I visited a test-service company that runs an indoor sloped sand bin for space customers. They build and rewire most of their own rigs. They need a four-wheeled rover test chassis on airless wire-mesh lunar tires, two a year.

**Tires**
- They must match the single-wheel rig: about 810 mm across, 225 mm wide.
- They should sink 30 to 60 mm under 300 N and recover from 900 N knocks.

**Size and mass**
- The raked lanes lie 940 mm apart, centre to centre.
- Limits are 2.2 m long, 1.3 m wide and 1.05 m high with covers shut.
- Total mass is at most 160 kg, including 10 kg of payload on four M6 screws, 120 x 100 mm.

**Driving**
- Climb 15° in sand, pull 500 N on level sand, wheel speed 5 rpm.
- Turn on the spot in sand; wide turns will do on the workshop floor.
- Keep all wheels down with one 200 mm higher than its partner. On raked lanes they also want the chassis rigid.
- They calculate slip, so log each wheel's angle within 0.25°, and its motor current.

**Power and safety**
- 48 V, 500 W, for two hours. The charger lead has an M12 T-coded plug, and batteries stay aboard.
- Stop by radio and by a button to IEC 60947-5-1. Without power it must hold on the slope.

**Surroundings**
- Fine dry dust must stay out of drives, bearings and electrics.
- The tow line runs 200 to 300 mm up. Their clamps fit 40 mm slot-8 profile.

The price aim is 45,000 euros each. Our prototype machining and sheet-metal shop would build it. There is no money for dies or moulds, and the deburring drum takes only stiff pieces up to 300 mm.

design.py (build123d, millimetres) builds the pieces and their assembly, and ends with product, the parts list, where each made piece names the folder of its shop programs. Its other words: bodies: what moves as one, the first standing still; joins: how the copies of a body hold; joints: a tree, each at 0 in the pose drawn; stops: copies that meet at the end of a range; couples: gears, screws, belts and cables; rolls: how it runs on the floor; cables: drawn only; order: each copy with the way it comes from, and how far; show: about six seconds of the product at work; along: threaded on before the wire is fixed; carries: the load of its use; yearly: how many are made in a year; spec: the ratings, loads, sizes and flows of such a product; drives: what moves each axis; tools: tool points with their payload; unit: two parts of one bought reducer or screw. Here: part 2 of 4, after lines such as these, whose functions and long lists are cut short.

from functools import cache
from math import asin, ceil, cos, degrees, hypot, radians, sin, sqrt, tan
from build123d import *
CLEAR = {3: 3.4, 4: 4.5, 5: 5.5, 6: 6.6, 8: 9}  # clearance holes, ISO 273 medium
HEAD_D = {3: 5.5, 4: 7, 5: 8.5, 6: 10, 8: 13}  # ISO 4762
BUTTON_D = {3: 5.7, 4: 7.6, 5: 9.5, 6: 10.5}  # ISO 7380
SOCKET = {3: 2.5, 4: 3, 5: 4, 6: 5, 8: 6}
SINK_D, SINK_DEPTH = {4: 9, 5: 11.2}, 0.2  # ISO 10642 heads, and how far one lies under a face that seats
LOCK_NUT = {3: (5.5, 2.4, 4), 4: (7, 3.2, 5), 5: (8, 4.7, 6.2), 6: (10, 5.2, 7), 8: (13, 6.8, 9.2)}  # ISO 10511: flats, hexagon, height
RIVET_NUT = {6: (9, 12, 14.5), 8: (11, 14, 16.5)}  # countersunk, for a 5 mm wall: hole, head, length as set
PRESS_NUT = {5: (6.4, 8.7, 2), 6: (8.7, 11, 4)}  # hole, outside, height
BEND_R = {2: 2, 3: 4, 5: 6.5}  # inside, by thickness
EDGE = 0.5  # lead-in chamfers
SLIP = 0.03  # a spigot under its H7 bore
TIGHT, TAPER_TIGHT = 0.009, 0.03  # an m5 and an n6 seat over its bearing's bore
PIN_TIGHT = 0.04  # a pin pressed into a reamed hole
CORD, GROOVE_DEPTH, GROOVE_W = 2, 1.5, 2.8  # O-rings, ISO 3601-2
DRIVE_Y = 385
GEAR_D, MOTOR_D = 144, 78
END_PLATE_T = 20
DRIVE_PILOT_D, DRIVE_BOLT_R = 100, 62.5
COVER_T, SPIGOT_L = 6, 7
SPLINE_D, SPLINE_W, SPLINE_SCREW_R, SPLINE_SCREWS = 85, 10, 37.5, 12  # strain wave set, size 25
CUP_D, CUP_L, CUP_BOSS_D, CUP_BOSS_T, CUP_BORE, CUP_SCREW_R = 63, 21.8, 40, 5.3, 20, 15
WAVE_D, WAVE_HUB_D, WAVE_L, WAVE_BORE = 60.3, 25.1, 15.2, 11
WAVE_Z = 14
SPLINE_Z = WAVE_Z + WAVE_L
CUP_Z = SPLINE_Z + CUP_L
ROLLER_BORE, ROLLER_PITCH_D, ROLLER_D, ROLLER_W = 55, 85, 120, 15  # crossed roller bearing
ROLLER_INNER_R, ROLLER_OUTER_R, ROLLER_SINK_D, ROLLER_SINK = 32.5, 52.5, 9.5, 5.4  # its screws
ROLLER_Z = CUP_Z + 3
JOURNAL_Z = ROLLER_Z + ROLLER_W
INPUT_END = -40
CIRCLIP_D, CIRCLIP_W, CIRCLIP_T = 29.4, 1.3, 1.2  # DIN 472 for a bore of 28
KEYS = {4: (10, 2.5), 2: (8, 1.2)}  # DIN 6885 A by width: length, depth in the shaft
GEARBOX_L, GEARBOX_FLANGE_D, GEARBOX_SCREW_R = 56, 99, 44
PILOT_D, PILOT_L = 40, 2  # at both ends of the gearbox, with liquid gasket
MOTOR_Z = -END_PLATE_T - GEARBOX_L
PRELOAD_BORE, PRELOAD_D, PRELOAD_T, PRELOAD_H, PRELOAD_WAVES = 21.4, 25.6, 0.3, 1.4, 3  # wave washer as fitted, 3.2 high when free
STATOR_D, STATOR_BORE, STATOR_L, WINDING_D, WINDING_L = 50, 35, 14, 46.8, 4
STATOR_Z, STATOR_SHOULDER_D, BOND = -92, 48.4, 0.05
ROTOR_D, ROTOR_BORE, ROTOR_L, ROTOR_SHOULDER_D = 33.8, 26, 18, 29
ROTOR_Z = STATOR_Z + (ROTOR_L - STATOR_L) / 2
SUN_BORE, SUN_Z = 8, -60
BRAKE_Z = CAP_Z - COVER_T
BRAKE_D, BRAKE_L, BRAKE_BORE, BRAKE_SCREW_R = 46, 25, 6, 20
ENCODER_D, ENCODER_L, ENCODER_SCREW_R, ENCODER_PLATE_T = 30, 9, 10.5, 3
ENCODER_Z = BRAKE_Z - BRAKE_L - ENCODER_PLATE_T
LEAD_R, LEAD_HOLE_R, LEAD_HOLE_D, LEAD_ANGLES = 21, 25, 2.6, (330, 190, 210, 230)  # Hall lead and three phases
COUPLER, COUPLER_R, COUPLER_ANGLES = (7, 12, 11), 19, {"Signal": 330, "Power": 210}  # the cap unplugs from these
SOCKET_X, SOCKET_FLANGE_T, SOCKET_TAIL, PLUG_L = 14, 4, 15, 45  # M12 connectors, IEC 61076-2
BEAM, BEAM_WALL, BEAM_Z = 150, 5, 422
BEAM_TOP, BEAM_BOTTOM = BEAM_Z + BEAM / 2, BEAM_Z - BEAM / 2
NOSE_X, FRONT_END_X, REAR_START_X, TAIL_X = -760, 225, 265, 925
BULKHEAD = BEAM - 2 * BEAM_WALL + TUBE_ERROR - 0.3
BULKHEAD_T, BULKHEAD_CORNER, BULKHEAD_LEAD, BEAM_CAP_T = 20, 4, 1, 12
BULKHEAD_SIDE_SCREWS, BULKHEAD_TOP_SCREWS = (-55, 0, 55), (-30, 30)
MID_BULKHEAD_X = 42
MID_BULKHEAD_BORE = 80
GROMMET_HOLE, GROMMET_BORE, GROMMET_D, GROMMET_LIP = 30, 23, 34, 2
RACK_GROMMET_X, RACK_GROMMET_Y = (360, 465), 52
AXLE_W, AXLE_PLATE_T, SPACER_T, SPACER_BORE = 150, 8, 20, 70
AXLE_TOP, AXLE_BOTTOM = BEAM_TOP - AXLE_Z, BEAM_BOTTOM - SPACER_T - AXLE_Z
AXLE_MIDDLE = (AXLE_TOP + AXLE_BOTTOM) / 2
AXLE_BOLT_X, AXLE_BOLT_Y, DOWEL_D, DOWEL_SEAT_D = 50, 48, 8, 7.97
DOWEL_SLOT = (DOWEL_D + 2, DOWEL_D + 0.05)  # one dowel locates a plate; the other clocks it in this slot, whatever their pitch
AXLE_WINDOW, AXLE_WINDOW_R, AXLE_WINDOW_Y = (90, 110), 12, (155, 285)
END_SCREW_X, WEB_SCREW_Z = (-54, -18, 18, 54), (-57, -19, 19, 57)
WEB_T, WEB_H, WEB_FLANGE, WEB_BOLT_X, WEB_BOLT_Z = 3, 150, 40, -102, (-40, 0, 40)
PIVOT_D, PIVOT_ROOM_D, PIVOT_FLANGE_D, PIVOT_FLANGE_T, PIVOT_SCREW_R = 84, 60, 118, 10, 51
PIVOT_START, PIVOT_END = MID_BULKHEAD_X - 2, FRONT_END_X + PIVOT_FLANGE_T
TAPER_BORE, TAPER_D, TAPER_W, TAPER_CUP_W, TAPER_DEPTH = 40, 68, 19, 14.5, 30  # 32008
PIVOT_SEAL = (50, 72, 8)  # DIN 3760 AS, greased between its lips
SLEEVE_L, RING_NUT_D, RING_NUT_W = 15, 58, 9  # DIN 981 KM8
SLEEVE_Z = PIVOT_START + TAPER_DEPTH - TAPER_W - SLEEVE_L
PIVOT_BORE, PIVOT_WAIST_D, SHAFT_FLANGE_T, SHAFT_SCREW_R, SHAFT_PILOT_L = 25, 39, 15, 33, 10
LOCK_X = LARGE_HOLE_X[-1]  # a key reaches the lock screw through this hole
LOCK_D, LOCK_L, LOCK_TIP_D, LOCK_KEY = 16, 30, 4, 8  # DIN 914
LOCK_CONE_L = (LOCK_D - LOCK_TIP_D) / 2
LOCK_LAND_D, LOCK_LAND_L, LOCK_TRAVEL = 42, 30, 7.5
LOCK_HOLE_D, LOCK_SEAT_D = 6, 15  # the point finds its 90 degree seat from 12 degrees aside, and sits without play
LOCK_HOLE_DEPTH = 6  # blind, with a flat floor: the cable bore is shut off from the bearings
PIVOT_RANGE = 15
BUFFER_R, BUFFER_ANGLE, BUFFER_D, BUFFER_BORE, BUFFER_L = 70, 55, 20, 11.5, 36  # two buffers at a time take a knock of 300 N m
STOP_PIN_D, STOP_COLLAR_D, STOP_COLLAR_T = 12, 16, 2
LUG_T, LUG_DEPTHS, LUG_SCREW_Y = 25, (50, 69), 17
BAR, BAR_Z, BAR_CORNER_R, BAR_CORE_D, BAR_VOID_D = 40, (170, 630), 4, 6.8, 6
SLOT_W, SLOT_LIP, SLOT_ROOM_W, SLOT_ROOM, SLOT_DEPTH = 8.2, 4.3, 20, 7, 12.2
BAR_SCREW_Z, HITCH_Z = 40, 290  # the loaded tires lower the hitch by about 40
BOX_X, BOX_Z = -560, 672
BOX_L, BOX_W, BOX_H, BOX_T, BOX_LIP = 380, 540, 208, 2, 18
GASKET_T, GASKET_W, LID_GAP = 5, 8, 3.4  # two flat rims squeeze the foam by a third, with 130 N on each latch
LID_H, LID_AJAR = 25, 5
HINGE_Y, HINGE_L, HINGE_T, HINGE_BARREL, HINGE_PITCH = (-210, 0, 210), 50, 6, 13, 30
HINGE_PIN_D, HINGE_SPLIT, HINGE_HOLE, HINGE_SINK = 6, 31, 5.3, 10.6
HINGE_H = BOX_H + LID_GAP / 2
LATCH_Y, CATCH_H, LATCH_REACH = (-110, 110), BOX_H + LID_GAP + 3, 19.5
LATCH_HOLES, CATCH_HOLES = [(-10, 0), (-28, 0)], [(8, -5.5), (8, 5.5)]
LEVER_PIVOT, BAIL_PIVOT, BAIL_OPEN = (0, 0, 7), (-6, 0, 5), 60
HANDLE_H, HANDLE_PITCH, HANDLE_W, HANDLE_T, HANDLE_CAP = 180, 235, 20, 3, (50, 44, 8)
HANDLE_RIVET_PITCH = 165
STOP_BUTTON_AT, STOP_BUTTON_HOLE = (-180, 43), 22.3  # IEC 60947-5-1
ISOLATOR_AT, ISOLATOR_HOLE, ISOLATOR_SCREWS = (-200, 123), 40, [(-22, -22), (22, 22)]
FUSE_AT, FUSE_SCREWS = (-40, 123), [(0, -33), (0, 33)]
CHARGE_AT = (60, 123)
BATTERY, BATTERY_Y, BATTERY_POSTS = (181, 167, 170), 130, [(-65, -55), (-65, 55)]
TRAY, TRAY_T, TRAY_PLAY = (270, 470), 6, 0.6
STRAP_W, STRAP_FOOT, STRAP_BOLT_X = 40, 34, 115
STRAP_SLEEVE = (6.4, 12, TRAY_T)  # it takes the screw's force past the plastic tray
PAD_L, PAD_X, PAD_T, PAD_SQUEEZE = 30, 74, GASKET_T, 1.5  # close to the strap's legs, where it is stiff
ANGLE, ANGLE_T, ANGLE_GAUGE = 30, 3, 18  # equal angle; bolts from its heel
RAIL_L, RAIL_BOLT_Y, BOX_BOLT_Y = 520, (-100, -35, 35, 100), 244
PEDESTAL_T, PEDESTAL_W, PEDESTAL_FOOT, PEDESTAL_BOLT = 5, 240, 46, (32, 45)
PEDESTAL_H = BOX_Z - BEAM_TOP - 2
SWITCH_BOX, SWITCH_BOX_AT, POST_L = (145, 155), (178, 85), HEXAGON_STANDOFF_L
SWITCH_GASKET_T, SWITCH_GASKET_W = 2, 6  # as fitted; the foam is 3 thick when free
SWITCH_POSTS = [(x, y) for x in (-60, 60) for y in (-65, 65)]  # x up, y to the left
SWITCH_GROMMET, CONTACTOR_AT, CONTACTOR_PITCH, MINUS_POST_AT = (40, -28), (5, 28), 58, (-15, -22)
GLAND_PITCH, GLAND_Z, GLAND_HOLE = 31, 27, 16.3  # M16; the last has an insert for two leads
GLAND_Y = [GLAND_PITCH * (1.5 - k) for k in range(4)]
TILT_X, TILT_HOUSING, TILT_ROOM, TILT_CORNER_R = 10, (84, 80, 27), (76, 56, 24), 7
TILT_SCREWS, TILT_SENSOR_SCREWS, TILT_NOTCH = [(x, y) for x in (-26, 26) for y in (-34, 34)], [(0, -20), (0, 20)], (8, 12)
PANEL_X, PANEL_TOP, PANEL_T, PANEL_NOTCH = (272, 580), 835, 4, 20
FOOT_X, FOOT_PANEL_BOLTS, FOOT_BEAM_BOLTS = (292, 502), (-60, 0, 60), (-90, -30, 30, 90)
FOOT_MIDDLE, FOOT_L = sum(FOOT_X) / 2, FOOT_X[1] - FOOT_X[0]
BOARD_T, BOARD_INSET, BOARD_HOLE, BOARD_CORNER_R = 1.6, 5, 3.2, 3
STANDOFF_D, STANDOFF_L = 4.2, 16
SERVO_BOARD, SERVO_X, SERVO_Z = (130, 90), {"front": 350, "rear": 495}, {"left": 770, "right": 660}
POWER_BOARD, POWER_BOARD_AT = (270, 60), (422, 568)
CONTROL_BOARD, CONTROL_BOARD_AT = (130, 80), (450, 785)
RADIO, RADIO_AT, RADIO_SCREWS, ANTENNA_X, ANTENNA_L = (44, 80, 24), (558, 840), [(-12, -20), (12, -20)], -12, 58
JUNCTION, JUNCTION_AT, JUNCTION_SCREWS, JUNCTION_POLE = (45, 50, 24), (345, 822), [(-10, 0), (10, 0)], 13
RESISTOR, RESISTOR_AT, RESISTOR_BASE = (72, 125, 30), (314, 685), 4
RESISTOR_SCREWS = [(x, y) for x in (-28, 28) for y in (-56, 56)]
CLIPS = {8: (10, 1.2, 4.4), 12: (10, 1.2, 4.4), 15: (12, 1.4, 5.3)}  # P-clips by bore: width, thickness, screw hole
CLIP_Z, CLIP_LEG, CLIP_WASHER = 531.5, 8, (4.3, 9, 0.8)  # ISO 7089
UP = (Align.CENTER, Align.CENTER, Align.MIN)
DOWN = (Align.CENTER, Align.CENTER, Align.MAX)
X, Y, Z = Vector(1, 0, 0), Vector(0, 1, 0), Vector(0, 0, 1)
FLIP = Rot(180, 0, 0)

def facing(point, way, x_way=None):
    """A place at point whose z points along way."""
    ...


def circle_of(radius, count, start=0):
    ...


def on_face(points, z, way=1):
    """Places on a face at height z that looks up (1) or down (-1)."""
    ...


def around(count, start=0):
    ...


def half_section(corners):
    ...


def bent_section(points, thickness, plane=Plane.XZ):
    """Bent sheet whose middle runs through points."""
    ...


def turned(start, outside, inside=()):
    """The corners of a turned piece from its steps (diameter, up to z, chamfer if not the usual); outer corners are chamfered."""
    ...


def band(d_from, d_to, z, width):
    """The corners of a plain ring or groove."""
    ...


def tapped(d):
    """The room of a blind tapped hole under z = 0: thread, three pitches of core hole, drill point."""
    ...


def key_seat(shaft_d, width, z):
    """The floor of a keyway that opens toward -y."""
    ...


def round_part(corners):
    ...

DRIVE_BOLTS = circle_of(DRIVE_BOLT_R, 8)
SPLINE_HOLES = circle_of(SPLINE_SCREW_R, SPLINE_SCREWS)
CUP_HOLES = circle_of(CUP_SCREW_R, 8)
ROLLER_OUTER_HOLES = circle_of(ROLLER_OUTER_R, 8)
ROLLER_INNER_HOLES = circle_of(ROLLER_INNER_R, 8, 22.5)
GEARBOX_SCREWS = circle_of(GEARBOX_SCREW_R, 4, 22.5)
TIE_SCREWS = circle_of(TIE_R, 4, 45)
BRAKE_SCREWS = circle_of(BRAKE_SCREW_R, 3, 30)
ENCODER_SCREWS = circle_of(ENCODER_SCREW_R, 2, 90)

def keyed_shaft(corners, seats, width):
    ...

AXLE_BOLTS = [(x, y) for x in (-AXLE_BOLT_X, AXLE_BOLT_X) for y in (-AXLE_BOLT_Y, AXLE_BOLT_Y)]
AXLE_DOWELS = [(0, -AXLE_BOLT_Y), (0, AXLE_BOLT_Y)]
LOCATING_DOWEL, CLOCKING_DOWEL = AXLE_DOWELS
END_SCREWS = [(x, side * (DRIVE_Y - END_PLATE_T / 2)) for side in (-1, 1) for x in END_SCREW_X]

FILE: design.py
def make_axle_plate():
    with BuildPart() as plate:
        with BuildSketch():
            RectangleRounded(AXLE_W, 2 * DRIVE_Y, 2)
            with Locations(*[(0, side * y) for side in (-1, 1) for y in AXLE_WINDOW_Y]):
                RectangleRounded(*AXLE_WINDOW, AXLE_WINDOW_R, mode=Mode.SUBTRACT)
        extrude(amount=AXLE_PLATE_T)
        with Locations(*AXLE_BOLTS, *END_SCREWS):
            Hole(CLEAR[8] / 2)
        with Locations(*AXLE_DOWELS):
            Hole(DOWEL_SEAT_D / 2)
    return plate.part


def make_axle_spacer():
    with BuildPart() as spacer:
        with BuildSketch():
            Rectangle(AXLE_W, BEAM)
            Circle(SPACER_BORE / 2, mode=Mode.SUBTRACT)
            with Locations(CLOCKING_DOWEL):
                SlotOverall(*DOWEL_SLOT, rotation=90, mode=Mode.SUBTRACT)
        extrude(amount=SPACER_T)
        with Locations(*AXLE_BOLTS):
            Hole(CLEAR[8] / 2)
        with Locations(LOCATING_DOWEL):
            Hole(DOWEL_D / 2)
    return spacer.part


def make_axle_end_plate():
    """y is up."""
    with BuildPart() as plate:
        with BuildSketch():
            with Locations((0, AXLE_MIDDLE)):
                Rectangle(AXLE_W, AXLE_TOP - AXLE_BOTTOM)
            Circle(DRIVE_PILOT_D / 2, mode=Mode.SUBTRACT)
        extrude(amount=END_PLATE_T / 2, both=True)
        chamfer(plate.edges().filter_by(GeomType.CIRCLE), EDGE)
        with Locations(*DRIVE_BOLTS):
            Hole(CLEAR[6] / 2)
        add([facing((x, y, 0), way) * tapped(8) for x in END_SCREW_X for y, way in ((AXLE_TOP, Y), (AXLE_BOTTOM, -Y))], mode=Mode.SUBTRACT)
        add([facing(way * AXLE_W / 2 + Y * (AXLE_MIDDLE + y), way) * tapped(5) for y in WEB_SCREW_Z for way in (X, -X)], mode=Mode.SUBTRACT)
    return plate.part


def make_axle_web():
    x, y = -(AXLE_W + WEB_T) / 2, (BEAM + WEB_T) / 2
    with BuildPart() as web:
        extrude(bent_section([(x, DRIVE_Y), (x, y), (-AXLE_W / 2 - WEB_FLANGE, y)], WEB_T, Plane.XY), amount=WEB_H / 2, both=True)
        with Locations(*[facing((x, DRIVE_Y - END_PLATE_T / 2, z), X) for z in WEB_SCREW_Z]):
            Hole(CLEAR[5] / 2, WEB_T)
        with Locations(*[facing((WEB_BOLT_X, y, z), Y) for z in WEB_BOLT_Z]):
            Hole(CLEAR[5] / 2, WEB_T)
    return web.part


# ======== Bulkheads and roll pivot; x is the product's y, y is up
PIVOT_SCREWS = circle_of(PIVOT_SCREW_R, 6, 30)
SHAFT_SCREWS = circle_of(SHAFT_SCREW_R, 6, 30)
BUFFERS = [point for side in (-1, 1) for point in circle_of(BUFFER_R, 2, side * BUFFER_ANGLE - 90)]
LUG_SCREWS = [(side * LUG_SCREW_Y, -sum(LUG_DEPTHS) / 2) for side in (-1, 1)]
LUG_HOLES = [(x, end * y) for end in (1, -1) for x, y in LUG_SCREWS]
LUG_ANGLE = BUFFER_ANGLE - PIVOT_RANGE - degrees(asin(BUFFER_D / 2 / BUFFER_R))
BAR_SCREWS = [(0, -BAR_SCREW_Z), (0, BAR_SCREW_Z)]
TAPER_SEATS = (PIVOT_START + TAPER_DEPTH, PIVOT_END - TAPER_DEPTH)
LOCK_HOLE = facing((-PIVOT_D / 2, 0, LOCK_X), -X)
LOCK_SEAT = facing((-PIVOT_WAIST_D / 2, 0, LOCK_X), -X)
LOCK_SCREW = LOCK_SEAT * Pos(0, 0, (LOCK_D - LOCK_SEAT_D) / 2 + LOCK_TRAVEL)  # backed out: the pivot is free
BULKHEAD_KEY = Rot(0, 0, 90) * key_seat(MID_BULKHEAD_BORE, 4, MID_BULKHEAD_X + BULKHEAD_T - 7)

PIVOT_HOUSING = turned(PIVOT_START, [(MID_BULKHEAD_BORE - SLIP, MID_BULKHEAD_X + BULKHEAD_T, 1), (PIVOT_D - SLIP, FRONT_END_X), (PIVOT_FLANGE_D, PIVOT_END)],
                       [(PIVOT_SEAL[1], PIVOT_START + PIVOT_SEAL[2], 1), (TAPER_D, TAPER_SEATS[0]), (PIVOT_ROOM_D, LOCK_X - LOCK_LAND_L / 2),
                        (LOCK_LAND_D, LOCK_X + LOCK_LAND_L / 2), (PIVOT_ROOM_D, TAPER_SEATS[1]), (TAPER_D, PIVOT_END - PIVOT_SEAL[2]), (PIVOT_SEAL[1], PIVOT_END, 1)])
PIVOT_SHAFT = turned(SLEEVE_Z - RING_NUT_W - 3, [(TAPER_BORE - SLIP / 2, LOCK_X + 20, 1), (TAPER_BORE + TAPER_TIGHT, TAPER_SEATS[1] + TAPER_W),
                                                 (PIVOT_SEAL[0], REAR_START_X - SHAFT_FLANGE_T, 1.5), (PIVOT_D, REAR_START_X), (TAPER_BORE - SLIP, REAR_START_X + SHAFT_PILOT_L)],
                     [(PIVOT_BORE, REAR_START_X + SHAFT_PILOT_L, 1)])
PIVOT_WAIST = [(TAPER_BORE / 2 + 0.5, TAPER_SEATS[0]), (PIVOT_WAIST_D / 2, TAPER_SEATS[0] + 4), (PIVOT_WAIST_D / 2, TAPER_SEATS[1] - 4), (TAPER_BORE / 2 + 0.5, TAPER_SEATS[1])]
PIVOT_THREAD_RELIEF = band(TAPER_BORE - 2.3, TAPER_BORE, SLEEVE_Z + 2, 3)  # DIN 76
SEAL_SLEEVE = turned(0, [(PIVOT_SEAL[0], SLEEVE_L, 1)], [(TAPER_BORE + 0.1, SLEEVE_L)])
STOP_PIN = turned(-BULKHEAD_T, [(STOP_PIN_D + PIN_TIGHT, 0), (STOP_COLLAR_D, STOP_COLLAR_T, 0.3), (STOP_PIN_D + PIN_TIGHT, STOP_COLLAR_T + BUFFER_L, 1)])


def bulkhead(thickness, bore=0, top_screws=BULKHEAD_TOP_SCREWS):
    """A plate that fills the beam, with a lead-in all round, tapped M6 in its edges."""
    with BuildPart() as plate:
        with BuildSketch():
            RectangleRounded(BULKHEAD, BULKHEAD, BULKHEAD_CORNER)
        extrude(amount=thickness)
        chamfer(plate.faces().filter_by(Axis.Z).edges(), BULKHEAD_LEAD)
        if bore:
            Hole(bore / 2)
            chamfer(plate.edges(Select.LAST).filter_by(GeomType.CIRCLE), EDGE)
        for turn, row in zip(around(4), 2 * [BULKHEAD_SIDE_SCREWS, top_screws]):
            add([turn * facing((BULKHEAD / 2, across, thickness / 2), X) * tapped(6) for across in row], mode=Mode.SUBTRACT)
    return plate.part


def make_pivot_bulkhead():
    with BuildPart() as plate:
        add(bulkhead(BULKHEAD_T, PIVOT_D))
        for d, points in ((6, PIVOT_SCREWS), (STOP_PIN_D, BUFFERS)):  # tapped M6, and reamed
            with Locations(*points):
                Hole(d / 2)
    return plate.part


def make_middle_bulkhead():
    """A shoulder and a key on the housing keep it in place while the beam slides over it."""
    with BuildPart() as plate:
        add(bulkhead(BULKHEAD_T, MID_BULKHEAD_BORE, ()))
        extrude(Rot(0, 0, 90) * keyed_bore(MID_BULKHEAD_BORE, 4), amount=BULKHEAD_T, mode=Mode.SUBTRACT)
    return plate.part


def make_shaft_bulkhead():
    with BuildPart() as plate:
        add(bulkhead(BULKHEAD_T, TAPER_BORE))
        with Locations(*SHAFT_SCREWS):
            Hole(8 / 2)  # tapped M8
        with Locations(*LUG_HOLES):
            Hole(CLEAR[8] / 2)
    return plate.part


def make_beam_cap():
    with BuildPart() as plate:
        add(bulkhead(BEAM_CAP_T))
        with Locations(*BAR_SCREWS):
            Hole(CLEAR[8] / 2)
    return plate.part


def make_pivot_housing():
    with BuildPart() as housing:
        add(keyed_shaft(PIVOT_HOUSING, [BULKHEAD_KEY], 4))
        with Locations(LOCK_HOLE):
            Hole(LOCK_D / 2, PIVOT_D / 2)  # tapped M16 x 1.5
        with Locations(*on_face(PIVOT_SCREWS, PIVOT_END)):
            Hole(CLEAR[6] / 2)
    return housing.part


def make_pivot_shaft():
    with BuildPart() as shaft:
        revolve(half_section(PIVOT_SHAFT), Axis.Z)
        for relief in (PIVOT_WAIST, PIVOT_THREAD_RELIEF):
            revolve(half_section(relief), Axis.Z, mode=Mode.SUBTRACT)
        with Locations(LOCK_SEAT):
            Hole(LOCK_HOLE_D / 2, LOCK_HOLE_DEPTH)
            Cone(LOCK_HOLE_D / 2, LOCK_SEAT_D / 2, (LOCK_SEAT_D - LOCK_HOLE_D) / 2, align=(Align.CENTER, Align.CENTER, Align.MAX), mode=Mode.SUBTRACT)
        with Locations(*on_face(SHAFT_SCREWS, REAR_START_X)):
            Hole(CLEAR[8] / 2)
    return shaft.part


def make_seal_sleeve():
    return round_part(SEAL_SLEEVE)


def make_stop_pin():
    return round_part(STOP_PIN)


def make_stop_lug():
    """Its ends lie on radii of the pivot, so that they meet the buffers squarely."""
    slope = tan(radians(LUG_ANGLE))
    with BuildPart() as lug:
        with BuildSketch() as outline:
            Polygon(*[(side * slope * depth, -depth) for side in (-1, 1) for depth in LUG_DEPTHS[::-side]], align=None)
            fillet(outline.vertices(), 2)
        extrude(amount=LUG_T)
        with Locations(*LUG_SCREWS):
            Hole(8 / 2)  # tapped M8
    return lug.part


# ======== Test bar
def make_test_bar():
    slot = [(0, SLOT_W / 2), (SLOT_LIP, SLOT_W / 2), (SLOT_LIP, SLOT_ROOM_W / 2), (SLOT_ROOM, SLOT_ROOM_W / 2), (SLOT_DEPTH, SLOT_ROOM_W / 2 + SLOT_ROOM - SLOT_DEPTH)]
    with BuildPart() as bar:
        with BuildSketch():
            RectangleRounded(BAR, BAR, BAR_CORNER_R)
            Circle(BAR_CORE_D / 2, mode=Mode.SUBTRACT)
            with GridLocations(0.75 * BAR, 0.75 * BAR, 2, 2):
                Circle(BAR_VOID_D / 2, mode=Mode.SUBTRACT)
            with PolarLocations(BAR / 2, 4):
                Polygon(*[(-depth, side * half) for side in (1, -1) for depth, half in slot[::side]], align=None, mode=Mode.SUBTRACT)
        extrude(amount=BAR_Z[1] - BAR_Z[0])
    return bar.part


def make_tilt_housing():
    """Its open side lies on z = 0."""
    with BuildPart() as housing:
        with BuildSketch():
            RectangleRounded(*TILT_HOUSING[:2], BULKHEAD_CORNER)
        extrude(amount=TILT_HOUSING[2])
        with BuildSketch():
            RectangleRounded(*TILT_ROOM[:2], TILT_CORNER_R)
        extrude(amount=TILT_ROOM[2], mode=Mode.SUBTRACT)
        with Locations((-TILT_HOUSING[0] / 2, 0)):
            Box(TILT_ROOM[0], *TILT_NOTCH, align=UP, mode=Mode.SUBTRACT)
        with Locations(*TILT_SCREWS):
            Hole(CLEAR[4] / 2)
    return housing.part


# ======== Battery box and switch box
def on_box(face, across, height):
    """A place on the outside of a wall, with x up; across is y on front and back, x on the ends."""
    return facing(face * (BOX_L if face.X else BOX_W) / 2 + (Y if face.X else X) * across + Z * height, face, Z)


def spots(places, points, z=0):
    return [place * Pos(x, y, z) for place in places for x, y in points]


BOX = Pos(BOX_X, 0, BOX_Z)
HINGES = [on_box(X, y, HINGE_H) for y in HINGE_Y]
BODY_LEAF_HOLES, LID_LEAF_HOLES = ([(side * HINGE_PITCH / 2, end * HINGE_PITCH / 2) for end in (-1, 1)] for side in (-1, 1))
HINGE_PIN = Vector((BOX_L + HINGE_BARREL) / 2, 0, HINGE_H)
LID_SHUT = Pos(0, 0, BOX_H + LID_GAP + LID_H) * FLIP
LID_SWING = Pos(HINGE_PIN) * Rot(0, LID_AJAR, 0) * Pos(-HINGE_PIN)
CATCHES = [on_box(-X, y, CATCH_H) for y in LATCH_Y]
LATCHES = [on_box(-X, y, CATCH_H - LATCH_REACH) for y in LATCH_Y]
HANDLE_ENDS = [on_box(-Y, end * HANDLE_PITCH / 2, HANDLE_H) * Rot(0, 0, 90 - 90 * end) for end in (-1, 1)]
STOP_BUTTON, ISOLATOR, CHARGE = on_box(X, *STOP_BUTTON_AT), on_box(-X, *ISOLATOR_AT), on_box(-X, *CHARGE_AT)
FUSE = on_box(-X, *FUSE_AT) * Pos(0, 0, -BOX_T) * FLIP
SWITCH = on_box(X, *SWITCH_BOX_AT)
CONTACTOR_SCREWS = [(CONTACTOR_AT[0] + end * CONTACTOR_PITCH / 2, CONTACTOR_AT[1]) for end in (-1, 1)]
SWITCH_HOLES = SWITCH_POSTS + CONTACTOR_SCREWS + [MINUS_POST_AT]
GLANDS = [facing((-SWITCH_BOX[0] / 2, y, GLAND_Z), -X, Z) for y in GLAND_Y]
STRAP_BOLTS = [(end * STRAP_BOLT_X, side * BATTERY_Y) for side in (-1, 1) for end in (-1, 1)]
BOX_BOLTS = [(end * STRAP_BOLT_X, side * BOX_BOLT_Y) for side in (-1, 1) for end in (-1, 1)]
RAIL_NUTS = (-BOX_BOLT_Y, -BATTERY_Y, BATTERY_Y, BOX_BOLT_Y)


def make_box_body():
    wall = (BOX_L - BOX_T) / 2
    half = [(wall, BOX_H - BOX_T), (wall, BOX_T / 2)]
    with BuildPart() as body:
        extrude(bent_section([(side * x, z) for side in (1, -1) for x, z in half[::side]], BOX_T), amount=BOX_W / 2, both=True)
        for d, places in ((CLEAR[6], STRAP_BOLTS + BOX_BOLTS), (CLEAR[3], spots(LATCHES, LATCH_HOLES)), (STOP_BUTTON_HOLE, [STOP_BUTTON]), (ISOLATOR_HOLE, [ISOLATOR]),
                          (CLEAR[4], spots([ISOLATOR], ISOLATOR_SCREWS) + spots([FUSE], FUSE_SCREWS) + spots([SWITCH], SWITCH_HOLES)),
                          (PRESS_NUT[5][0], spots(HINGES, BODY_LEAF_HOLES)), (GROMMET_HOLE, [SWITCH * Pos(SWITCH_GROMMET)]), (GLAND_HOLE, [CHARGE])):
            with Locations(*places):
                Hole(d / 2, 2 * BOX_T)
    return body.part


def make_plain_box_end():
    """Drawn at the left end."""
    with BuildPart() as end:
        with BuildSketch(Plane.XZ.offset(BOX_W / 2)) as outline:
            with Locations((0, BOX_H / 2)):
                Rectangle(BOX_L - 2 * BOX_T, BOX_H - 2 * BOX_T)
            fillet(outline.vertices().group_by(Axis.Y)[0], BEND_R[BOX_T])
        extrude(amount=-BOX_T)
    return end.part


def make_handle_box_end():
    with BuildPart() as end:
        add(make_plain_box_end())
        with Locations(*HANDLE_ENDS):
            Hole(CLEAR[5] / 2, 2 * BOX_T)
    return end.part


def make_box_rim():
    """The gasket's flat seat, on the box and under the lid."""
    with BuildPart() as rim:
        with BuildSketch():
            Rectangle(BOX_L, BOX_W)
            RectangleRounded(BOX_L - 2 * BOX_LIP, BOX_W - 2 * BOX_LIP, GASKET_T, mode=Mode.SUBTRACT)
        extrude(amount=BOX_T)
    return rim.part


def pan(length, width, height):
    """A floor on z = 0 with four walls bent up; the corners are relieved."""
    bend = BOX_T + BEND_R[BOX_T]
    with BuildPart() as tray:
        for plane, span, run in ((Plane.XZ, length, width), (Plane.YZ, width, length)):
            wall = (span - BOX_T) / 2
            extrude(bent_section([(-wall, height), (-wall, BOX_T / 2), (wall, BOX_T / 2), (wall, height)], BOX_T, plane), amount=run / 2 - bend, both=True)
            with BuildSketch(plane):
                with Locations((-wall, height), (wall, height)):
                    Rectangle(BOX_T, height - bend - EDGE, align=(Align.CENTER, Align.MAX))
            extrude(amount=run / 2 - BOX_T - 0.3, both=True)
    return tray.part


def make_box_lid():
    with BuildPart() as lid:
        add(pan(BOX_L, BOX_W, LID_H - BOX_T))  # seam sealer closes the corners and is not drawn
        for d, places in ((CLEAR[5], spots(HINGES, LID_LEAF_HOLES)), (CLEAR[3], spots(CATCHES, CATCH_HOLES))):
            with Locations(*[LID_SHUT.inverse() * place for place in places]):
                Hole(d / 2, 2 * BOX_T)
    return lid.part


def make_lid_gasket():
    with BuildPart() as gasket:
        with BuildSketch():
            RectangleRounded(BOX_L - BOX_LIP + GASKET_W, BOX_W - BOX_LIP + GASKET_W, GASKET_T + GASKET_W)
            RectangleRounded(BOX_L - BOX_LIP - GASKET_W, BOX_W - BOX_LIP - GASKET_W, GASKET_T, mode=Mode.SUBTRACT)
        extrude(amount=GASKET_T)
    return gasket.part


def make_switch_box():
    with BuildPart() as box:
        add(pan(*SWITCH_BOX, BOX_T + POST_L - SWITCH_GASKET_T))  # seam sealer closes the corners and is not drawn
        for d, places in ((CLEAR[4], SWITCH_HOLES), (GROMMET_HOLE, [SWITCH_GROMMET]), (GLAND_HOLE, GLANDS)):
            with Locations(*places):
                Hole(d / 2, 2 * BOX_T)
    return box.part


def make_switch_box_lid():
    with BuildPart() as lid:
        with BuildSketch():
            RectangleRounded(*SWITCH_BOX, BOX_T)
        extrude(amount=BOX_T)
        with Locations(*SWITCH_POSTS):
            Hole(CLEAR[4] / 2)
    return lid.part


def make_switch_box_gasket():
    """As fitted, between the walls and the lid; the posts stand inside it."""
    with BuildPart() as gasket:
        with BuildSketch():
            RectangleRounded(*SWITCH_BOX, BOX_T)
            RectangleRounded(*[side - 2 * SWITCH_GASKET_W for side in SWITCH_BOX], BOX_T, mode=Mode.SUBTRACT)
        extrude(amount=SWITCH_GASKET_T)
    return gasket.part


def make_battery_tray():
    with BuildPart() as tray:
        with BuildSketch():
            RectangleRounded(*TRAY, 10)
            with Locations((0, -BATTERY_Y), (0, BATTERY_Y)):
                RectangleRounded(BATTERY[0] + TRAY_PLAY, BATTERY[1] + TRAY_PLAY, 3, mode=Mode.SUBTRACT)
        extrude(amount=TRAY_T)
        with Locations(*STRAP_BOLTS):
            Hole((STRAP_SLEEVE[1] + TRAY_PLAY) / 2)
    return tray.part


def strap_line():
    """The corners (x, z) of a battery strap's middle; its feet stand on z = 0."""
    leg, top = BATTERY[0] / 2 + 2 * BOX_T, BATTERY[2] - TRAY_T + PAD_T - PAD_SQUEEZE + BOX_T / 2
    half = [(leg + STRAP_FOOT, BOX_T / 2), (leg, BOX_T / 2), (leg, top)]
    return [(side * x, z) for side in (1, -1) for x, z in half[::side]]


def make_battery_strap():
    with BuildPart() as strap:
        extrude(bent_section(strap_line(), BOX_T), amount=STRAP_W / 2, both=True)
        with Locations((-STRAP_BOLT_X, 0), (STRAP_BOLT_X, 0)):
            Hole(CLEAR[6] / 2)
    return strap.part


def make_battery_pad():
    with BuildPart() as pad:
        with BuildSketch():
            RectangleRounded(PAD_L, STRAP_W, 3)
        extrude(amount=PAD_T)
    return pad.part


def equal_angle(length, flat_d, flat_holes, upright_holes):
    """Along x, with its heel on the axis and its legs along +y and +z."""
    with BuildPart() as angle:
        with BuildSketch(Plane.YZ):
            Rectangle(ANGLE, ANGLE_T, align=Align.MIN)
            Rectangle(ANGLE_T, ANGLE, align=Align.MIN)
        extrude(amount=length / 2, both=True)
        with Locations(*[(x, ANGLE_GAUGE) for x in flat_holes]):
            Hole(flat_d / 2, 2 * ANGLE_T)
        with Locations(*[facing((x, 0, ANGLE_GAUGE), Y) for x in upright_holes]):
            Hole(CLEAR[6] / 2, 2 * ANGLE_T)
    return angle.part


def make_box_rail():
    return equal_angle(RAIL_L, PRESS_NUT[6][0], RAIL_NUTS, RAIL_BOLT_Y)


def make_pedestal():
    """Its back lies on x = 0 and its foot points along +x."""
    half = [(BEAM / 2, ANGLE), (PEDESTAL_W / 2, PEDESTAL_H - ANGLE), (PEDESTAL_W / 2, PEDESTAL_H)]
    middle = PEDESTAL_T / 2
    with BuildPart() as pedestal:
        extrude(bent_section([(middle, PEDESTAL_H), (middle, middle), (PEDESTAL_FOOT, middle)], PEDESTAL_T), amount=BEAM / 2, both=True)
        with BuildSketch(Plane.YZ) as wings:
            Polygon(*[(side * y, z) for side in (1, -1) for y, z in half[::side]], align=None)
            fillet(wings.vertices().group_by(Axis.Y)[-1], PEDESTAL_T)
        extrude(amount=PEDESTAL_T)
        with Locations(*[Pos(PEDESTAL_BOLT[0], side * PEDESTAL_BOLT[1]) for side in (-1, 0, 1)], *[facing((0, y, BOX_Z - BEAM_TOP - ANGLE_GAUGE), X) for y in RAIL_BOLT_Y]):
            Hole(CLEAR[6] / 2, 2 * PEDESTAL_T)
    return pedestal.part


# ======== Electronics panel
def on_panel(side, x, z, height=0):
    """A place on a face of the panel, with y up."""
    return facing(Vector(x, 0, z) + side * (PANEL_T / 2 + height), side, Z.cross(side))


def board_holes(size):
    x, y, bays = size[0] / 2 - BOARD_INSET, size[1] / 2 - BOARD_INSET, ceil(size[0] / SERVO_BOARD[0])
    return [(-x + 2 * x * k / bays, end * y) for k in range(bays + 1) for end in (-1, 1)]


BOARD_RISE = STANDOFF_L - PANEL_T
SERVOS = {f"{end} {side}": on_panel(Y, x, z, BOARD_RISE) for end, x in SERVO_X.items() for side, z in SERVO_Z.items()}
POWER, CONTROL = on_panel(Y, *POWER_BOARD_AT, BOARD_RISE), on_panel(-Y, *CONTROL_BOARD_AT, BOARD_RISE)
BOARD_SCREWS = spots(SERVOS.values(), board_holes(SERVO_BOARD)) + spots([POWER], board_holes(POWER_BOARD)) + spots([CONTROL], board_holes(CONTROL_BOARD))
RADIO_PLACE, JUNCTION_PLACE, RESISTOR_PLACE = (on_panel(-Y, *at) for at in (RADIO_AT, JUNCTION_AT, RESISTOR_AT))
PANEL_BOLTS = [on_panel(-Y, FOOT_MIDDLE + x, BEAM_TOP + ANGLE_GAUGE, ANGLE_T) for x in FOOT_PANEL_BOLTS]
BUNDLES = {name: (on_panel(side, RACK_GROMMET_X[k], CLIP_Z), bore)
           for name, side, k, bore in (("front", Y, 0, 15), ("rear", Y, 1, 15), ("supply", -Y, 0, 12), ("signals", -Y, 1, 8))}  # each is clipped above its grommet
CLIP_POSTS = [place * Pos(bore / 2 + CLIP_LEG, 0) for place, bore in BUNDLES.values()]


def make_electronics_panel():
    half = [(FOOT_X, BEAM_TOP + 1), (FOOT_X, BEAM_TOP + PANEL_NOTCH), (PANEL_X, BEAM_TOP + PANEL_NOTCH), (PANEL_X, PANEL_TOP)]
    with BuildPart() as panel:
        with BuildSketch(Plane.XZ) as outline:
            Polygon(*[(x[1], z) for x, z in half], *[(x[0], z) for x, z in half[::-1]], align=None)
            fillet(outline.vertices(), PANEL_T)
        extrude(amount=PANEL_T / 2, both=True)
        for d, places in ((CLEAR[6], PANEL_BOLTS), (STANDOFF_D, BOARD_SCREWS),
                          (CLEAR[4], CLIP_POSTS + spots([RADIO_PLACE], RADIO_SCREWS) + spots([JUNCTION_PLACE], JUNCTION_SCREWS) + spots([RESISTOR_PLACE], RESISTOR_SCREWS))):
            with Locations(*places):
                Hole(d / 2)
    return panel.part


def make_panel_foot():
    return equal_angle(FOOT_L, CLEAR[5], FOOT_BEAM_BOLTS, FOOT_PANEL_BOLTS)


def board(size):
    with BuildPart() as blank:
        with BuildSketch():
            RectangleRounded(*size, BOARD_CORNER_R)
        extrude(amount=BOARD_T)
        with Locations(*board_holes(size)):
            Hole(BOARD_HOLE / 2)
    return blank.part


def make_servo_board():
    return board(SERVO_BOARD)


def make_distribution_board():
    return board(POWER_BOARD)


def make_controller_board():
    return board(CONTROL_BOARD)


# ======== Standard parts
def socket_screw(d, length, head, key):
    """head: its outline from the shank to the rim of its top."""
    top = head[-1][1]
    with BuildPart() as screw:
        revolve(half_section([(0, -length), (d / 2, -length, min(0.12 * d, 0.6)), *head, (0, top)]), Axis.Z)
        with BuildSketch(Plane.XY.offset(top)):
            RegularPolygon(key / 2, 6, major_radius=False)
        extrude(amount=-0.6 * key, mode=Mode.SUBTRACT)
    return screw.part

def make_cap_screw(d, length):
    return socket_screw(d, length, [(d / 2, 0), (HEAD_D[d] / 2, 0), (HEAD_D[d] / 2, d, 0.1 * d)], SOCKET[d])


def make_button_screw(d, length):
    r, h = BUTTON_D[d] / 2, 0.55 * d
    return socket_screw(d, length, [(d / 2, 0), (r, 0), (r, 0.25 * h), (r / 2, h)], 0.8 * SOCKET[d])


def make_countersunk_screw(d, length):
    return socket_screw(d, length, [(d / 2, (d - SINK_D[d]) / 2), (SINK_D[d] / 2, 0)], 0.8 * SOCKET[d])


def make_lock_screw():
    """Its cone point begins at z = 0."""
    with BuildPart() as screw:
        revolve(half_section([(0, -LOCK_CONE_L), (LOCK_TIP_D / 2, -LOCK_CONE_L), (LOCK_D / 2, 0), (LOCK_D / 2, LOCK_L - LOCK_CONE_L, 0.9), (0, LOCK_L - LOCK_CONE_L)]), Axis.Z)
        with BuildSketch(Plane.XY.offset(LOCK_L - LOCK_CONE_L)):
            RegularPolygon(LOCK_KEY / 2, 6, major_radius=False)
        extrude(amount=-LOCK_KEY, mode=Mode.SUBTRACT)
    return screw.part


def hexagon(flats, height, bore=0):
    with BuildPart() as bar:
        with BuildSketch():
            RegularPolygon(flats / 2, 6, major_radius=False)
        extrude(amount=height)
        if bore:
            Hole(bore / 2)
    return bar.part


def make_lock_nut(d):
    flats, low, high = LOCK_NUT[d]
    with BuildPart() as nut:
        add(hexagon(flats, low))
        with Locations((0, 0, low)):
            Cone(0.47 * flats, 0.4 * flats, high - low, align=UP)
        Hole(d / 2)
    return nut.part


def make_press_nut(d):
    hole, outside, height = PRESS_NUT[d]
    return round_part([(d / 2, -0.9), (hole / 2, -0.9), (hole / 2, 0), (outside / 2, 0), (outside / 2, height), (d / 2, height)])


def make_rivet_nut(d):
    """As set: its head is flush with z = 0, and its sleeve has folded out behind the beam's wall."""
    hole, head, length = RIVET_NUT[d]
    fold = -BEAM_WALL - 2
    return round_part([(d / 2, -length), (hole / 2, -length), (hole / 2, fold), (head / 2, fold, 0.7), (head / 2, -BEAM_WALL), (hole / 2, -BEAM_WALL),
                       (hole / 2, (hole - head) / 2), (head / 2, 0), (hole / 2 - 0.8, 0), (hole / 2 - 0.8, fold), (d / 2, fold)])


def make_washer(bore, d, thickness):
    return round_part(band(bore, d, 0, thickness))


def make_dowel(length):
    return round_part(turned(0, [(DOWEL_D, length, 0.1 * DOWEL_D)]))


def make_key(width):
    with BuildPart() as key:
        with BuildSketch():
            SlotOverall(KEYS[width][0], width)
        extrude(amount=width)
    return key.part


def make_o_ring(bore):
    """For a spigot in that bore."""
    with BuildPart() as ring:
        Torus(bore / 2 - GROOVE_DEPTH + CORD / 2, CORD / 2)
    return ring.part


def make_shaft_seal(shaft, bore, width):
    """The air side lies on z = 0."""
    case = [(0.93, 0), (1, 0.1), (1, 0.9), (0.93, 1), (0.72, 1), (0.72, 0.28)]
    lip = [(0.3, 0.28), (0.3, 0.56), (0.41, 0.66), (0.3, 0.95), (0.23, 0.95), (0, 0.72), (0.2, 0.28)]
    dust_lip = [(0.2, 0.2), (0, 0.1), (0, 0.04), (0.22, 0)]
    return round_part([(shaft / 2 + a * (bore - shaft) / 2, b * width) for a, b in case] + [(shaft / 2 + a * width, b * width) for a, b in lip + dust_lip])


def make_wave_washer():
    """As fitted: its lower crests lie on z = 0."""
    rise = (PRELOAD_H - PRELOAD_T) / 2
    with BuildLine() as rims:
        for d in (PRELOAD_BORE, PRELOAD_D):
            Spline([(x, y, rise * (1 + cos(radians(30 * k)))) for k, (x, y) in enumerate(circle_of(d / 2, 12 * PRELOAD_WAVES))], periodic=True)
    with BuildPart() as washer:
        extrude(Face.make_surface_from_curves(*rims.edges()), amount=PRELOAD_T, dir=Z)
    return washer.part


def make_circlip():
    with BuildPart() as ring:
        with BuildSketch():
            Circle(CIRCLIP_D / 2)
            with Locations((0, -0.6)):
                Circle(CIRCLIP_D / 2 - 2.3, mode=Mode.SUBTRACT)
            with Locations((-4.7, -11.2), (4.7, -11.2)):
                Circle(2.3)
                Circle(1, mode=Mode.SUBTRACT)
            Rectangle(5.4, CIRCLIP_D, align=(Align.CENTER, Align.MAX), mode=Mode.SUBTRACT)
        extrude(amount=CIRCLIP_T)
    return ring.part


def make_inner_ring(bore, race, outside, width):
    return round_part(band(bore, race, 0, width))


def make_outer_ring(bore, race, outside, width):
    return round_part([(race / 2 + 0.2, 0), (outside / 2, 0, 0.3), (outside / 2, width, 0.3), (race / 2 + 0.2, width)])


def make_taper_cup():
    return round_part([(28.25, 0), (TAPER_D / 2, 0, 0.7), (TAPER_D / 2, TAPER_CUP_W), (31.85, TAPER_CUP_W)])


def make_taper_cone():
    # the row of rollers is drawn as one ring
    return round_part([(TAPER_BORE / 2, 0), (23.5, 0), (23.5, 3), (28.7, 2), (31.8, TAPER_CUP_W), (27.2, 15.5), (27.2, TAPER_W), (TAPER_BORE / 2, TAPER_W, 0.7)])


def make_ring_nut():
    with BuildPart() as nut:
        revolve(half_section([(TAPER_BORE / 2, 0), (RING_NUT_D / 2, 0, 3), (RING_NUT_D / 2, RING_NUT_W), (TAPER_BORE / 2, RING_NUT_W)]), Axis.Z)
        with PolarLocations(RING_NUT_D / 2, 4):
            Box(5, 6, RING_NUT_W, align=UP, mode=Mode.SUBTRACT)
    return nut.part


def make_grommet(wall):
    r, lip = GROMMET_D / 2, GROMMET_LIP
    return round_part([(GROMMET_BORE / 2, -wall - lip), (r, -wall - lip, 1.5), (r, -wall), (GROMMET_HOLE / 2, -wall), (GROMMET_HOLE / 2, 0), (r, 0), (r, lip, 1.5), (GROMMET_BORE / 2, lip)])


def make_gland():
    with BuildPart() as gland:
        revolve(half_section([(0, -8), (8, -8), (8, 0), (7.6, 0), (7.6, 5.5), (10.6, 5.5), (10.6, 19), (7.6, 25), (0, 25)]), Axis.Z)
        add(hexagon(19, 3.5))
        Hole(4)
    return gland.part


def make_p_clip(bore):
    """Screwed shut; the leads run along y."""
    width, thickness, hole = CLIPS[bore]
    reach = bore / 2 + CLIP_LEG
    with BuildPart() as clip:
        with BuildSketch(Plane.XZ):
            Rectangle(reach + width / 2, 2 * thickness, align=Align.MIN)
            with Locations((0, bore / 2 + thickness)):
                Circle(bore / 2 + thickness)
                Circle(bore / 2, mode=Mode.SUBTRACT)
        extrude(amount=width / 2, both=True)
        with Locations((reach, 0)):
            Hole(hole / 2)
    return clip.part


def make_slot_nut():
    """The profile's face lies on z = 0; the slot runs along y."""
    with BuildPart() as nut:
        with Locations((0, 0, -SLOT_LIP)):
            Box(16, 22, 4.4, align=DOWN)
            Box(SLOT_W - 0.4, 22, 3.5, align=UP)
        Hole(8 / 2)
    return nut.part


def make_eye_bolt():
    with BuildPart() as bolt:
        revolve(half_section([(0, -13), (4, -13, 0.7), (4, 0), (10, 0), (10, 2.7), (2.2, 6), (0, 6)]), Axis.Z)
        with Locations(facing((0, 0, 18), X)):
            Torus(14, 4)
    return bolt.part


# ======== Bought units of the drive, drawn where they sit in it
def keyway_reach(d, width):
    return d / 2 + width - KEYS[width][1] + 0.25


def keyed_bore(d, width):
    """The room of a bore with its DIN 6885 keyway toward -y."""
    with BuildSketch(mode=Mode.PRIVATE) as bore:
        Circle(d / 2)
        Rectangle(width, keyway_reach(d, width), align=(Align.CENTER, Align.MAX))
    return bore.sketch


def make_circular_spline():
    with BuildPart() as ring:
        revolve(half_section(turned(SPLINE_Z - SPLINE_W, [(SPLINE_D, SPLINE_Z, 0.8)])), Axis.Z)
        Hole(CUP_D / 2 + 0.3)  # the fine teeth are drawn smooth
        with Locations(*SPLINE_HOLES):
            Hole(CLEAR[4] / 2)
    return ring.part


def make_flexspline():
    r, boss, rim = CUP_D / 2, CUP_BOSS_D / 2, SPLINE_Z - SPLINE_W
    with BuildPart() as cup:
        revolve(half_section([(CUP_BORE / 2, CUP_Z), (CUP_BORE / 2, CUP_Z - CUP_BOSS_T), (boss, CUP_Z - CUP_BOSS_T), (boss, CUP_Z - 1.1), (r - 1.1, CUP_Z - 1.1, 2.3), (r - 1.1, rim),
                              (r, rim), (r, SPLINE_Z), (r - 0.4, SPLINE_Z + 1), (r - 0.4, CUP_Z - 0.4, 2.7), (boss, CUP_Z - 0.4), (boss, CUP_Z)]), Axis.Z)
        with Locations(*CUP_HOLES):
            Hole(CLEAR[4] / 2)
    return cup.part


def make_wave_generator():
    with BuildPart() as plug:
        revolve(half_section(turned(WAVE_Z, [(WAVE_HUB_D, SPLINE_Z - SPLINE_W + 0.3), (WAVE_D, SPLINE_Z)])), Axis.Z)
        revolve(half_section(band(WAVE_D - 12, WAVE_D - 4.5, WAVE_Z, 8)), Axis.Z, mode=Mode.SUBTRACT)  # between the races
        extrude(keyed_bore(WAVE_BORE, 4), amount=SPLINE_Z, mode=Mode.SUBTRACT)
    return plug.part


def roller_track(r):
    middle, half = ROLLER_Z + ROLLER_W / 2, 4.2
    return [(r, ROLLER_Z), (r, middle - half), (r + half, middle), (r, middle + half), (r, JOURNAL_Z)]


def make_roller_outer_ring():
    with BuildPart() as ring:
        revolve(half_section([(ROLLER_D / 2, ROLLER_Z, 0.7), (ROLLER_D / 2, JOURNAL_Z, 0.7), *roller_track(ROLLER_PITCH_D / 2 + 0.1)[::-1]]), Axis.Z)
        with Locations(*on_face(ROLLER_OUTER_HOLES, JOURNAL_Z)):
            CounterBoreHole(CLEAR[5] / 2, ROLLER_SINK_D / 2, ROLLER_SINK)
    return ring.part


def make_roller_inner_ring():
    # the row of crossed rollers is drawn as a ridge on it
    with BuildPart() as ring:
        revolve(half_section([(ROLLER_BORE / 2, JOURNAL_Z, 0.7), (ROLLER_BORE / 2, ROLLER_Z, 0.7), *roller_track(ROLLER_PITCH_D / 2 - 0.1)]), Axis.Z)
        with Locations(*on_face(ROLLER_INNER_HOLES, JOURNAL_Z)):
            Hole(5 / 2)  # tapped M5
    return ring.part


CARRIER_D, CARRIER_HUB_D, CARRIER_Z, SUN_D = 58, 25, (-56, -28), 16


def make_gearbox_case():
    face = -END_PLATE_T
    with BuildPart() as case:
        revolve(half_section(turned(MOTOR_Z, [(MOTOR_D, face - COVER_T), (GEARBOX_FLANGE_D, face), (PILOT_D - SLIP, face + PILOT_L - 0.2)],
                                    [(PILOT_D, MOTOR_Z + PILOT_L), (SUN_D + 0.2, CARRIER_Z[0] - 5), (CARRIER_D + 0.2, CARRIER_Z[1] + 0.1), (CARRIER_HUB_D + 0.2, face + PILOT_L - 0.2)])), Axis.Z)
        with Locations(*on_face(GEARBOX_SCREWS, face)):
            Hole(CLEAR[5] / 2)
        add([place * tapped(4) for place in on_face(TIE_SCREWS, MOTOR_Z, -1)], mode=Mode.SUBTRACT)
    return case.part


def make_gearbox_carrier():
    with BuildPart() as carrier:
        revolve(half_section(turned(CARRIER_Z[0], [(CARRIER_D, CARRIER_Z[1]), (CARRIER_HUB_D, -END_PLATE_T)])), Axis.Z)
        extrude(keyed_bore(WAVE_BORE, 4), amount=INPUT_END - 1, mode=Mode.SUBTRACT)
    return carrier.part


def make_gearbox_sun():
    with BuildPart() as sun:
        revolve(half_section(turned(MOTOR_Z + PILOT_L + 0.5, [(SUN_D, CARRIER_Z[0] - 4.9), (SUN_D + 4, CARRIER_Z[0] - 0.1)])), Axis.Z)
        extrude(Pos(0, 0, SUN_Z + 1) * keyed_bore(SUN_BORE, 2), amount=MOTOR_Z - SUN_Z, mode=Mode.SUBTRACT)
    return sun.part


def make_stator():
    with BuildPart() as stack:
        revolve(half_section(band(STATOR_BORE, STATOR_D, STATOR_Z - STATOR_L, STATOR_L)), Axis.Z)
        with Locations((0, 0, STATOR_Z)):
            with PolarLocations(STATOR_BORE / 2, 18):
                Box(2.4, 1.2, STATOR_L, align=DOWN, mode=Mode.SUBTRACT)
    return stack.part


WINDING_END = STATOR_Z - STATOR_L - WINDING_L


def make_windings():
    with BuildPart() as windings:
        for z, crown in ((WINDING_END, WINDING_END), (STATOR_Z, STATOR_Z + WINDING_L)):
            revolve(half_section(band(STATOR_BORE + 2.6, WINDING_D, z, WINDING_L)), Axis.Z)
            with Locations((0, 0, crown)):
                with PolarLocations(LEAD_R, 18):
                    Box(7, 0.8, 1.5 * WINDING_L, mode=Mode.SUBTRACT)  # between the coils
    return windings.part


def make_hall_board():
    with BuildPart() as sensors:
        revolve(Rot(0, 0, -90) * half_section(band(STATOR_BORE + 0.8, WINDING_D - 0.6, WINDING_END - 1.2, 1.2)), Axis.Z, 180)
        with Locations((0, 0, WINDING_END - 1)):
            with PolarLocations(STATOR_BORE / 2 + 0.65, 3, -12, 36):
                Box(1, 2.8, WINDING_L, align=UP)
    return sensors.part


def make_rotor():
    with BuildPart() as rotor:
        revolve(half_section(band(ROTOR_BORE, ROTOR_D, ROTOR_Z - ROTOR_L, ROTOR_L)), Axis.Z)
        with Locations((0, 0, ROTOR_Z)):
            with PolarLocations(ROTOR_D / 2, 20):
                Box(4.3, 0.5, ROTOR_L, align=DOWN, mode=Mode.SUBTRACT)  # between the magnets
    return rotor.part


BRAKE_DISC_T, ARMATURE_T, BRAKE_HUB_D = 4, 2.5, 10.5


def make_brake_body():
    with BuildPart() as body:
        revolve(half_section(band(BRAKE_HUB_D + 1, BRAKE_D, BRAKE_Z - BRAKE_L, BRAKE_L - BRAKE_DISC_T - ARMATURE_T - 0.1)), Axis.Z)
        with Locations((0, 0, BRAKE_Z - BRAKE_L)):
            Cylinder(14.4, 1.6, mode=Mode.SUBTRACT)
        with Locations(*on_face(BRAKE_SCREWS, BRAKE_Z)):
            Cylinder(2.5, BRAKE_L / 2, align=DOWN)  # spacer sleeves
            Hole(1.6)
    return body.part


def make_brake_armature():
    with BuildPart() as plate:
        revolve(half_section(band(BRAKE_HUB_D + 1, BRAKE_D - 1, BRAKE_Z - BRAKE_DISC_T - ARMATURE_T, ARMATURE_T)), Axis.Z)
        with Locations(*on_face(BRAKE_SCREWS, BRAKE_Z)):
            Hole(2.7)
    return plate.part


def make_brake_disc():
    with BuildPart() as disc:
        with Locations((0, 0, BRAKE_Z)):
            Cylinder(BRAKE_SCREW_R - 3.5, BRAKE_DISC_T, align=DOWN)
            Cylinder(BRAKE_HUB_D / 2, 2 * BRAKE_DISC_T, align=DOWN)
        extrude(keyed_bore(BRAKE_BORE, 2), amount=ENCODER_Z, mode=Mode.SUBTRACT)
    return disc.part


def make_encoder():
    with BuildPart() as case:
        with Locations((0, 0, ENCODER_Z)):
            Cylinder(ENCODER_D / 2, ENCODER_L, align=DOWN)
            Cylinder(7.5, ENCODER_L - 1, align=DOWN, mode=Mode.SUBTRACT)
        with Locations(*on_face(ENCODER_SCREWS, ENCODER_Z)):
            Hole(CLEAR[3] / 2)
    return case.part


def make_encoder_wheel():
    return round_part(band(BRAKE_BORE - SLIP, 14.5, ENCODER_Z - 6.5, 6))


def make_drive_socket():
    """It seats on z = 0; the plug comes from +z."""
    with BuildPart() as socket:
        add(hexagon(19, SOCKET_FLANGE_T))
        Cylinder(16 / 2, SOCKET_TAIL, align=DOWN)
        revolve(half_section(band(8.4, 12, SOCKET_FLANGE_T - 9, 9)), Axis.Z, mode=Mode.SUBTRACT)
    return socket.part


def make_coupler():
    """A keyed header with its plug in it; the latch faces +x."""
    depth, width, height = COUPLER
    with BuildPart() as coupler:
        Box(depth, width, 0.7 * height, align=UP)
        Box(depth - 1.5, width - 1.5, height, align=UP)
        with Locations((depth / 2, 0, height)):
            Box(2, 3, 0.3 * height, align=DOWN)
    return coupler.part


def make_drive_plug():
    return round_part([(0, 0), (4.3, 0), (4.3, -7), (6, -7), (6, 0), (7.5, 0), (7.5, 12), (6.5, 12), (6.5, 32), (4, PLUG_L), (0, PLUG_L)])


# ======== Bought fittings and electrics; each sits on z = 0
def hinge_leaf(side, low, high, holes):
    """A leaf on that side of the pin, whose barrel reaches from low to high."""
    root = HINGE_BARREL / 2 + 0.3
    with BuildPart() as leaf:
        with BuildSketch():
            with Locations((side * (HINGE_L / 2 + root) / 2, 0)):
                RectangleRounded(HINGE_L / 2 - root, HINGE_L, 2)
            with Locations((side * root, (low + high) / 2)):
                Rectangle(2 * root, high - low)
        extrude(amount=HINGE_T)
        with Locations(facing((0, low, HINGE_BARREL / 2), Y)):
            Cylinder(HINGE_BARREL / 2, high - low, align=UP)
            Cylinder(HINGE_PIN_D / 2, HINGE_L, align=UP, mode=Mode.ADD if side < 0 else Mode.SUBTRACT)  # the pin and its eye
        with Locations(*on_face(holes, HINGE_T)):
            CounterSinkHole(HINGE_HOLE / 2, HINGE_SINK / 2, counter_sink_angle=90)
    return leaf.part


def make_body_leaf():
    return hinge_leaf(-1, -HINGE_L / 2, HINGE_SPLIT - HINGE_L / 2, BODY_LEAF_HOLES)


def make_lid_leaf():
    return hinge_leaf(1, HINGE_SPLIT - HINGE_L / 2 + 0.2, HINGE_L / 2, LID_LEAF_HOLES)


def make_latch_base():
    with BuildPart() as base:
        with BuildSketch(Plane.XZ):
            with Locations((0, LEVER_PIVOT[2])):
                Circle(4.2)
                Rectangle(8.4, LEVER_PIVOT[2], align=(Align.CENTER, Align.MAX))
            Rectangle(33, 1, align=(Align.MAX, Align.MIN))
        extrude(amount=5.35, both=True)
        with Locations((0, 0, 1)):
            Box(10, 8.7, 12, align=UP, mode=Mode.SUBTRACT)
        with Locations(*LATCH_HOLES):
            Hole(CLEAR[3] / 2)
        with Locations(facing(LEVER_PIVOT, Y)):
            Cylinder(1.5, 14)
    return base.part


def make_latch_lever():
    with BuildPart() as lever:
        with BuildSketch(Plane.XZ):
            with Locations((0, LEVER_PIVOT[2])):
                Circle(5.5)
            Polygon((0, 12.5), (-32, 12.5), (-38, 14.5), (-38, 13.5), (-32, 11.5), (-27, 11.5), (-7, 2.5), (0, 1.5), align=None)
        extrude(amount=6.5, both=True)
        Box(80, 11, 11.5, align=UP, mode=Mode.SUBTRACT)
        Box(10, 11, 30, align=(Align.MIN, Align.CENTER, Align.CENTER), mode=Mode.SUBTRACT)
        for pivot, d in ((LEVER_PIVOT, 3.1), (BAIL_PIVOT, 2.6)):
            with Locations(facing(pivot, Y)):
                Hole(d / 2)
    return lever.part


def make_latch_bail():
    """Its pivot is the y axis."""
    half = [(0, 5.5), (0, 8.75), (LATCH_REACH + 1.25 - BAIL_PIVOT[0], 8.75)]
    with BuildPart() as bail:
        with BuildLine():
            FilletPolyline(*[(x, side * y) for side in (1, -1) for x, y in half[::side]], radius=2)
        with BuildSketch(facing(half[0], Y)):
            Circle(1.25)
        sweep()
    return bail.part


def make_catch():
    with BuildPart() as plate:
        Box(12.4, 20, 1, align=(Align.MIN, Align.CENTER, Align.MIN))
        with BuildSketch(Plane.XZ):
            Polygon((0, 0), (0, 7.5), (2.5, 9.4), (2.5, 10.4), (-1, 8), (-1, 0), align=None)
        extrude(amount=5, both=True)
        with Locations(*CATCH_HOLES):
            Hole(CLEAR[3] / 2)
    return plate.part


def make_handle_strap():
    """Along y."""
    with BuildPart() as strap:
        with BuildSketch():
            SlotCenterToCenter(HANDLE_PITCH, HANDLE_W, rotation=90)
        extrude(amount=HANDLE_T)
        with Locations((0, 0, HANDLE_T)):
            with GridLocations(0, HANDLE_RIVET_PITCH, 1, 2):
                Cone(4, 2.5, 1.2, align=UP)  # rivet heads
        with GridLocations(0, HANDLE_PITCH, 1, 2):
            Hole(CLEAR[5] / 2)
    return strap.part


def make_handle_cap():
    """The strap leaves toward +y."""
    with BuildPart() as cap:
        Box(*HANDLE_CAP, align=UP)
        chamfer(cap.edges().group_by(Axis.Z)[-1], 2)
        with Locations((0, HANDLE_W / 2)):
            Box(HANDLE_W + 0.4, HANDLE_CAP[1], HANDLE_T, align=UP, mode=Mode.SUBTRACT)
        Hole(CLEAR[5] / 2)
    return cap.part


def make_stop_button_body():
    return round_part([(0, -13), (11, -13), (11, 0), (14.75, 0), (14.75, 11, 1), (9.15, 11), (9.15, 3), (0, 3)])


def make_stop_button_head():
    with BuildPart() as head:
        revolve(half_section([(0, 8), (9, 8), (9, 20), (20, 20, 1), (20, 39), (0, 39)]), Axis.Z)
        fillet(head.edges().filter_by(GeomType.CIRCLE).sort_by(Axis.Z)[-1], 9)
    return head.part


def make_stop_button_contacts():
    with BuildPart() as contacts:
        with Locations((0, 0, -13)):
            Box(29.5, 29.5, 6, align=DOWN)
            with GridLocations(10, 0, 2, 1):
                Box(9.7, 38, 34, align=DOWN)
    return contacts.part


def make_isolator():
    with BuildPart() as switch:
        with BuildSketch():
            RectangleRounded(58, 58, 6)
        extrude(amount=6)
        Cylinder(23, 18, align=UP)
        Cylinder(ISOLATOR_HOLE / 2 - 0.5, 20, align=DOWN)
        with GridLocations(22, 0, 2, 1):
            Cylinder(3, 34, align=DOWN)  # terminal studs
        with Locations(*ISOLATOR_SCREWS):
            Hole(CLEAR[4] / 2)
        with Locations((0, 0, 18)):
            Hole(5.05, 10)
    return switch.part


def make_isolator_knob():
    with BuildPart() as knob:
        with Locations((0, 0, 18)):
            Cylinder(5, 10, align=DOWN)
            Cylinder(19, 3, align=UP)
            Box(44, 10, 13, align=UP)
        chamfer(knob.edges().group_by(Axis.Z)[-1], 2)
    return knob.part


def cased_unit(size, screws, foot=None, foot_t=0, studs=()):
    """A case with M4 holes through it or through its foot, and terminal studs on top."""
    with BuildPart() as unit:
        with BuildSketch():
            RectangleRounded(*size[:2], 4)
        extrude(amount=size[2])
        chamfer(unit.edges().group_by(Axis.Z)[-1], 1)
        if foot:
            Box(*foot, foot_t, align=UP)
        for place in on_face(studs, size[2]):
            with Locations(place):
                Cylinder(4, 10, align=UP)
        for point in screws:
            with Locations(point):
                Hole(CLEAR[4] / 2)
    return unit.part
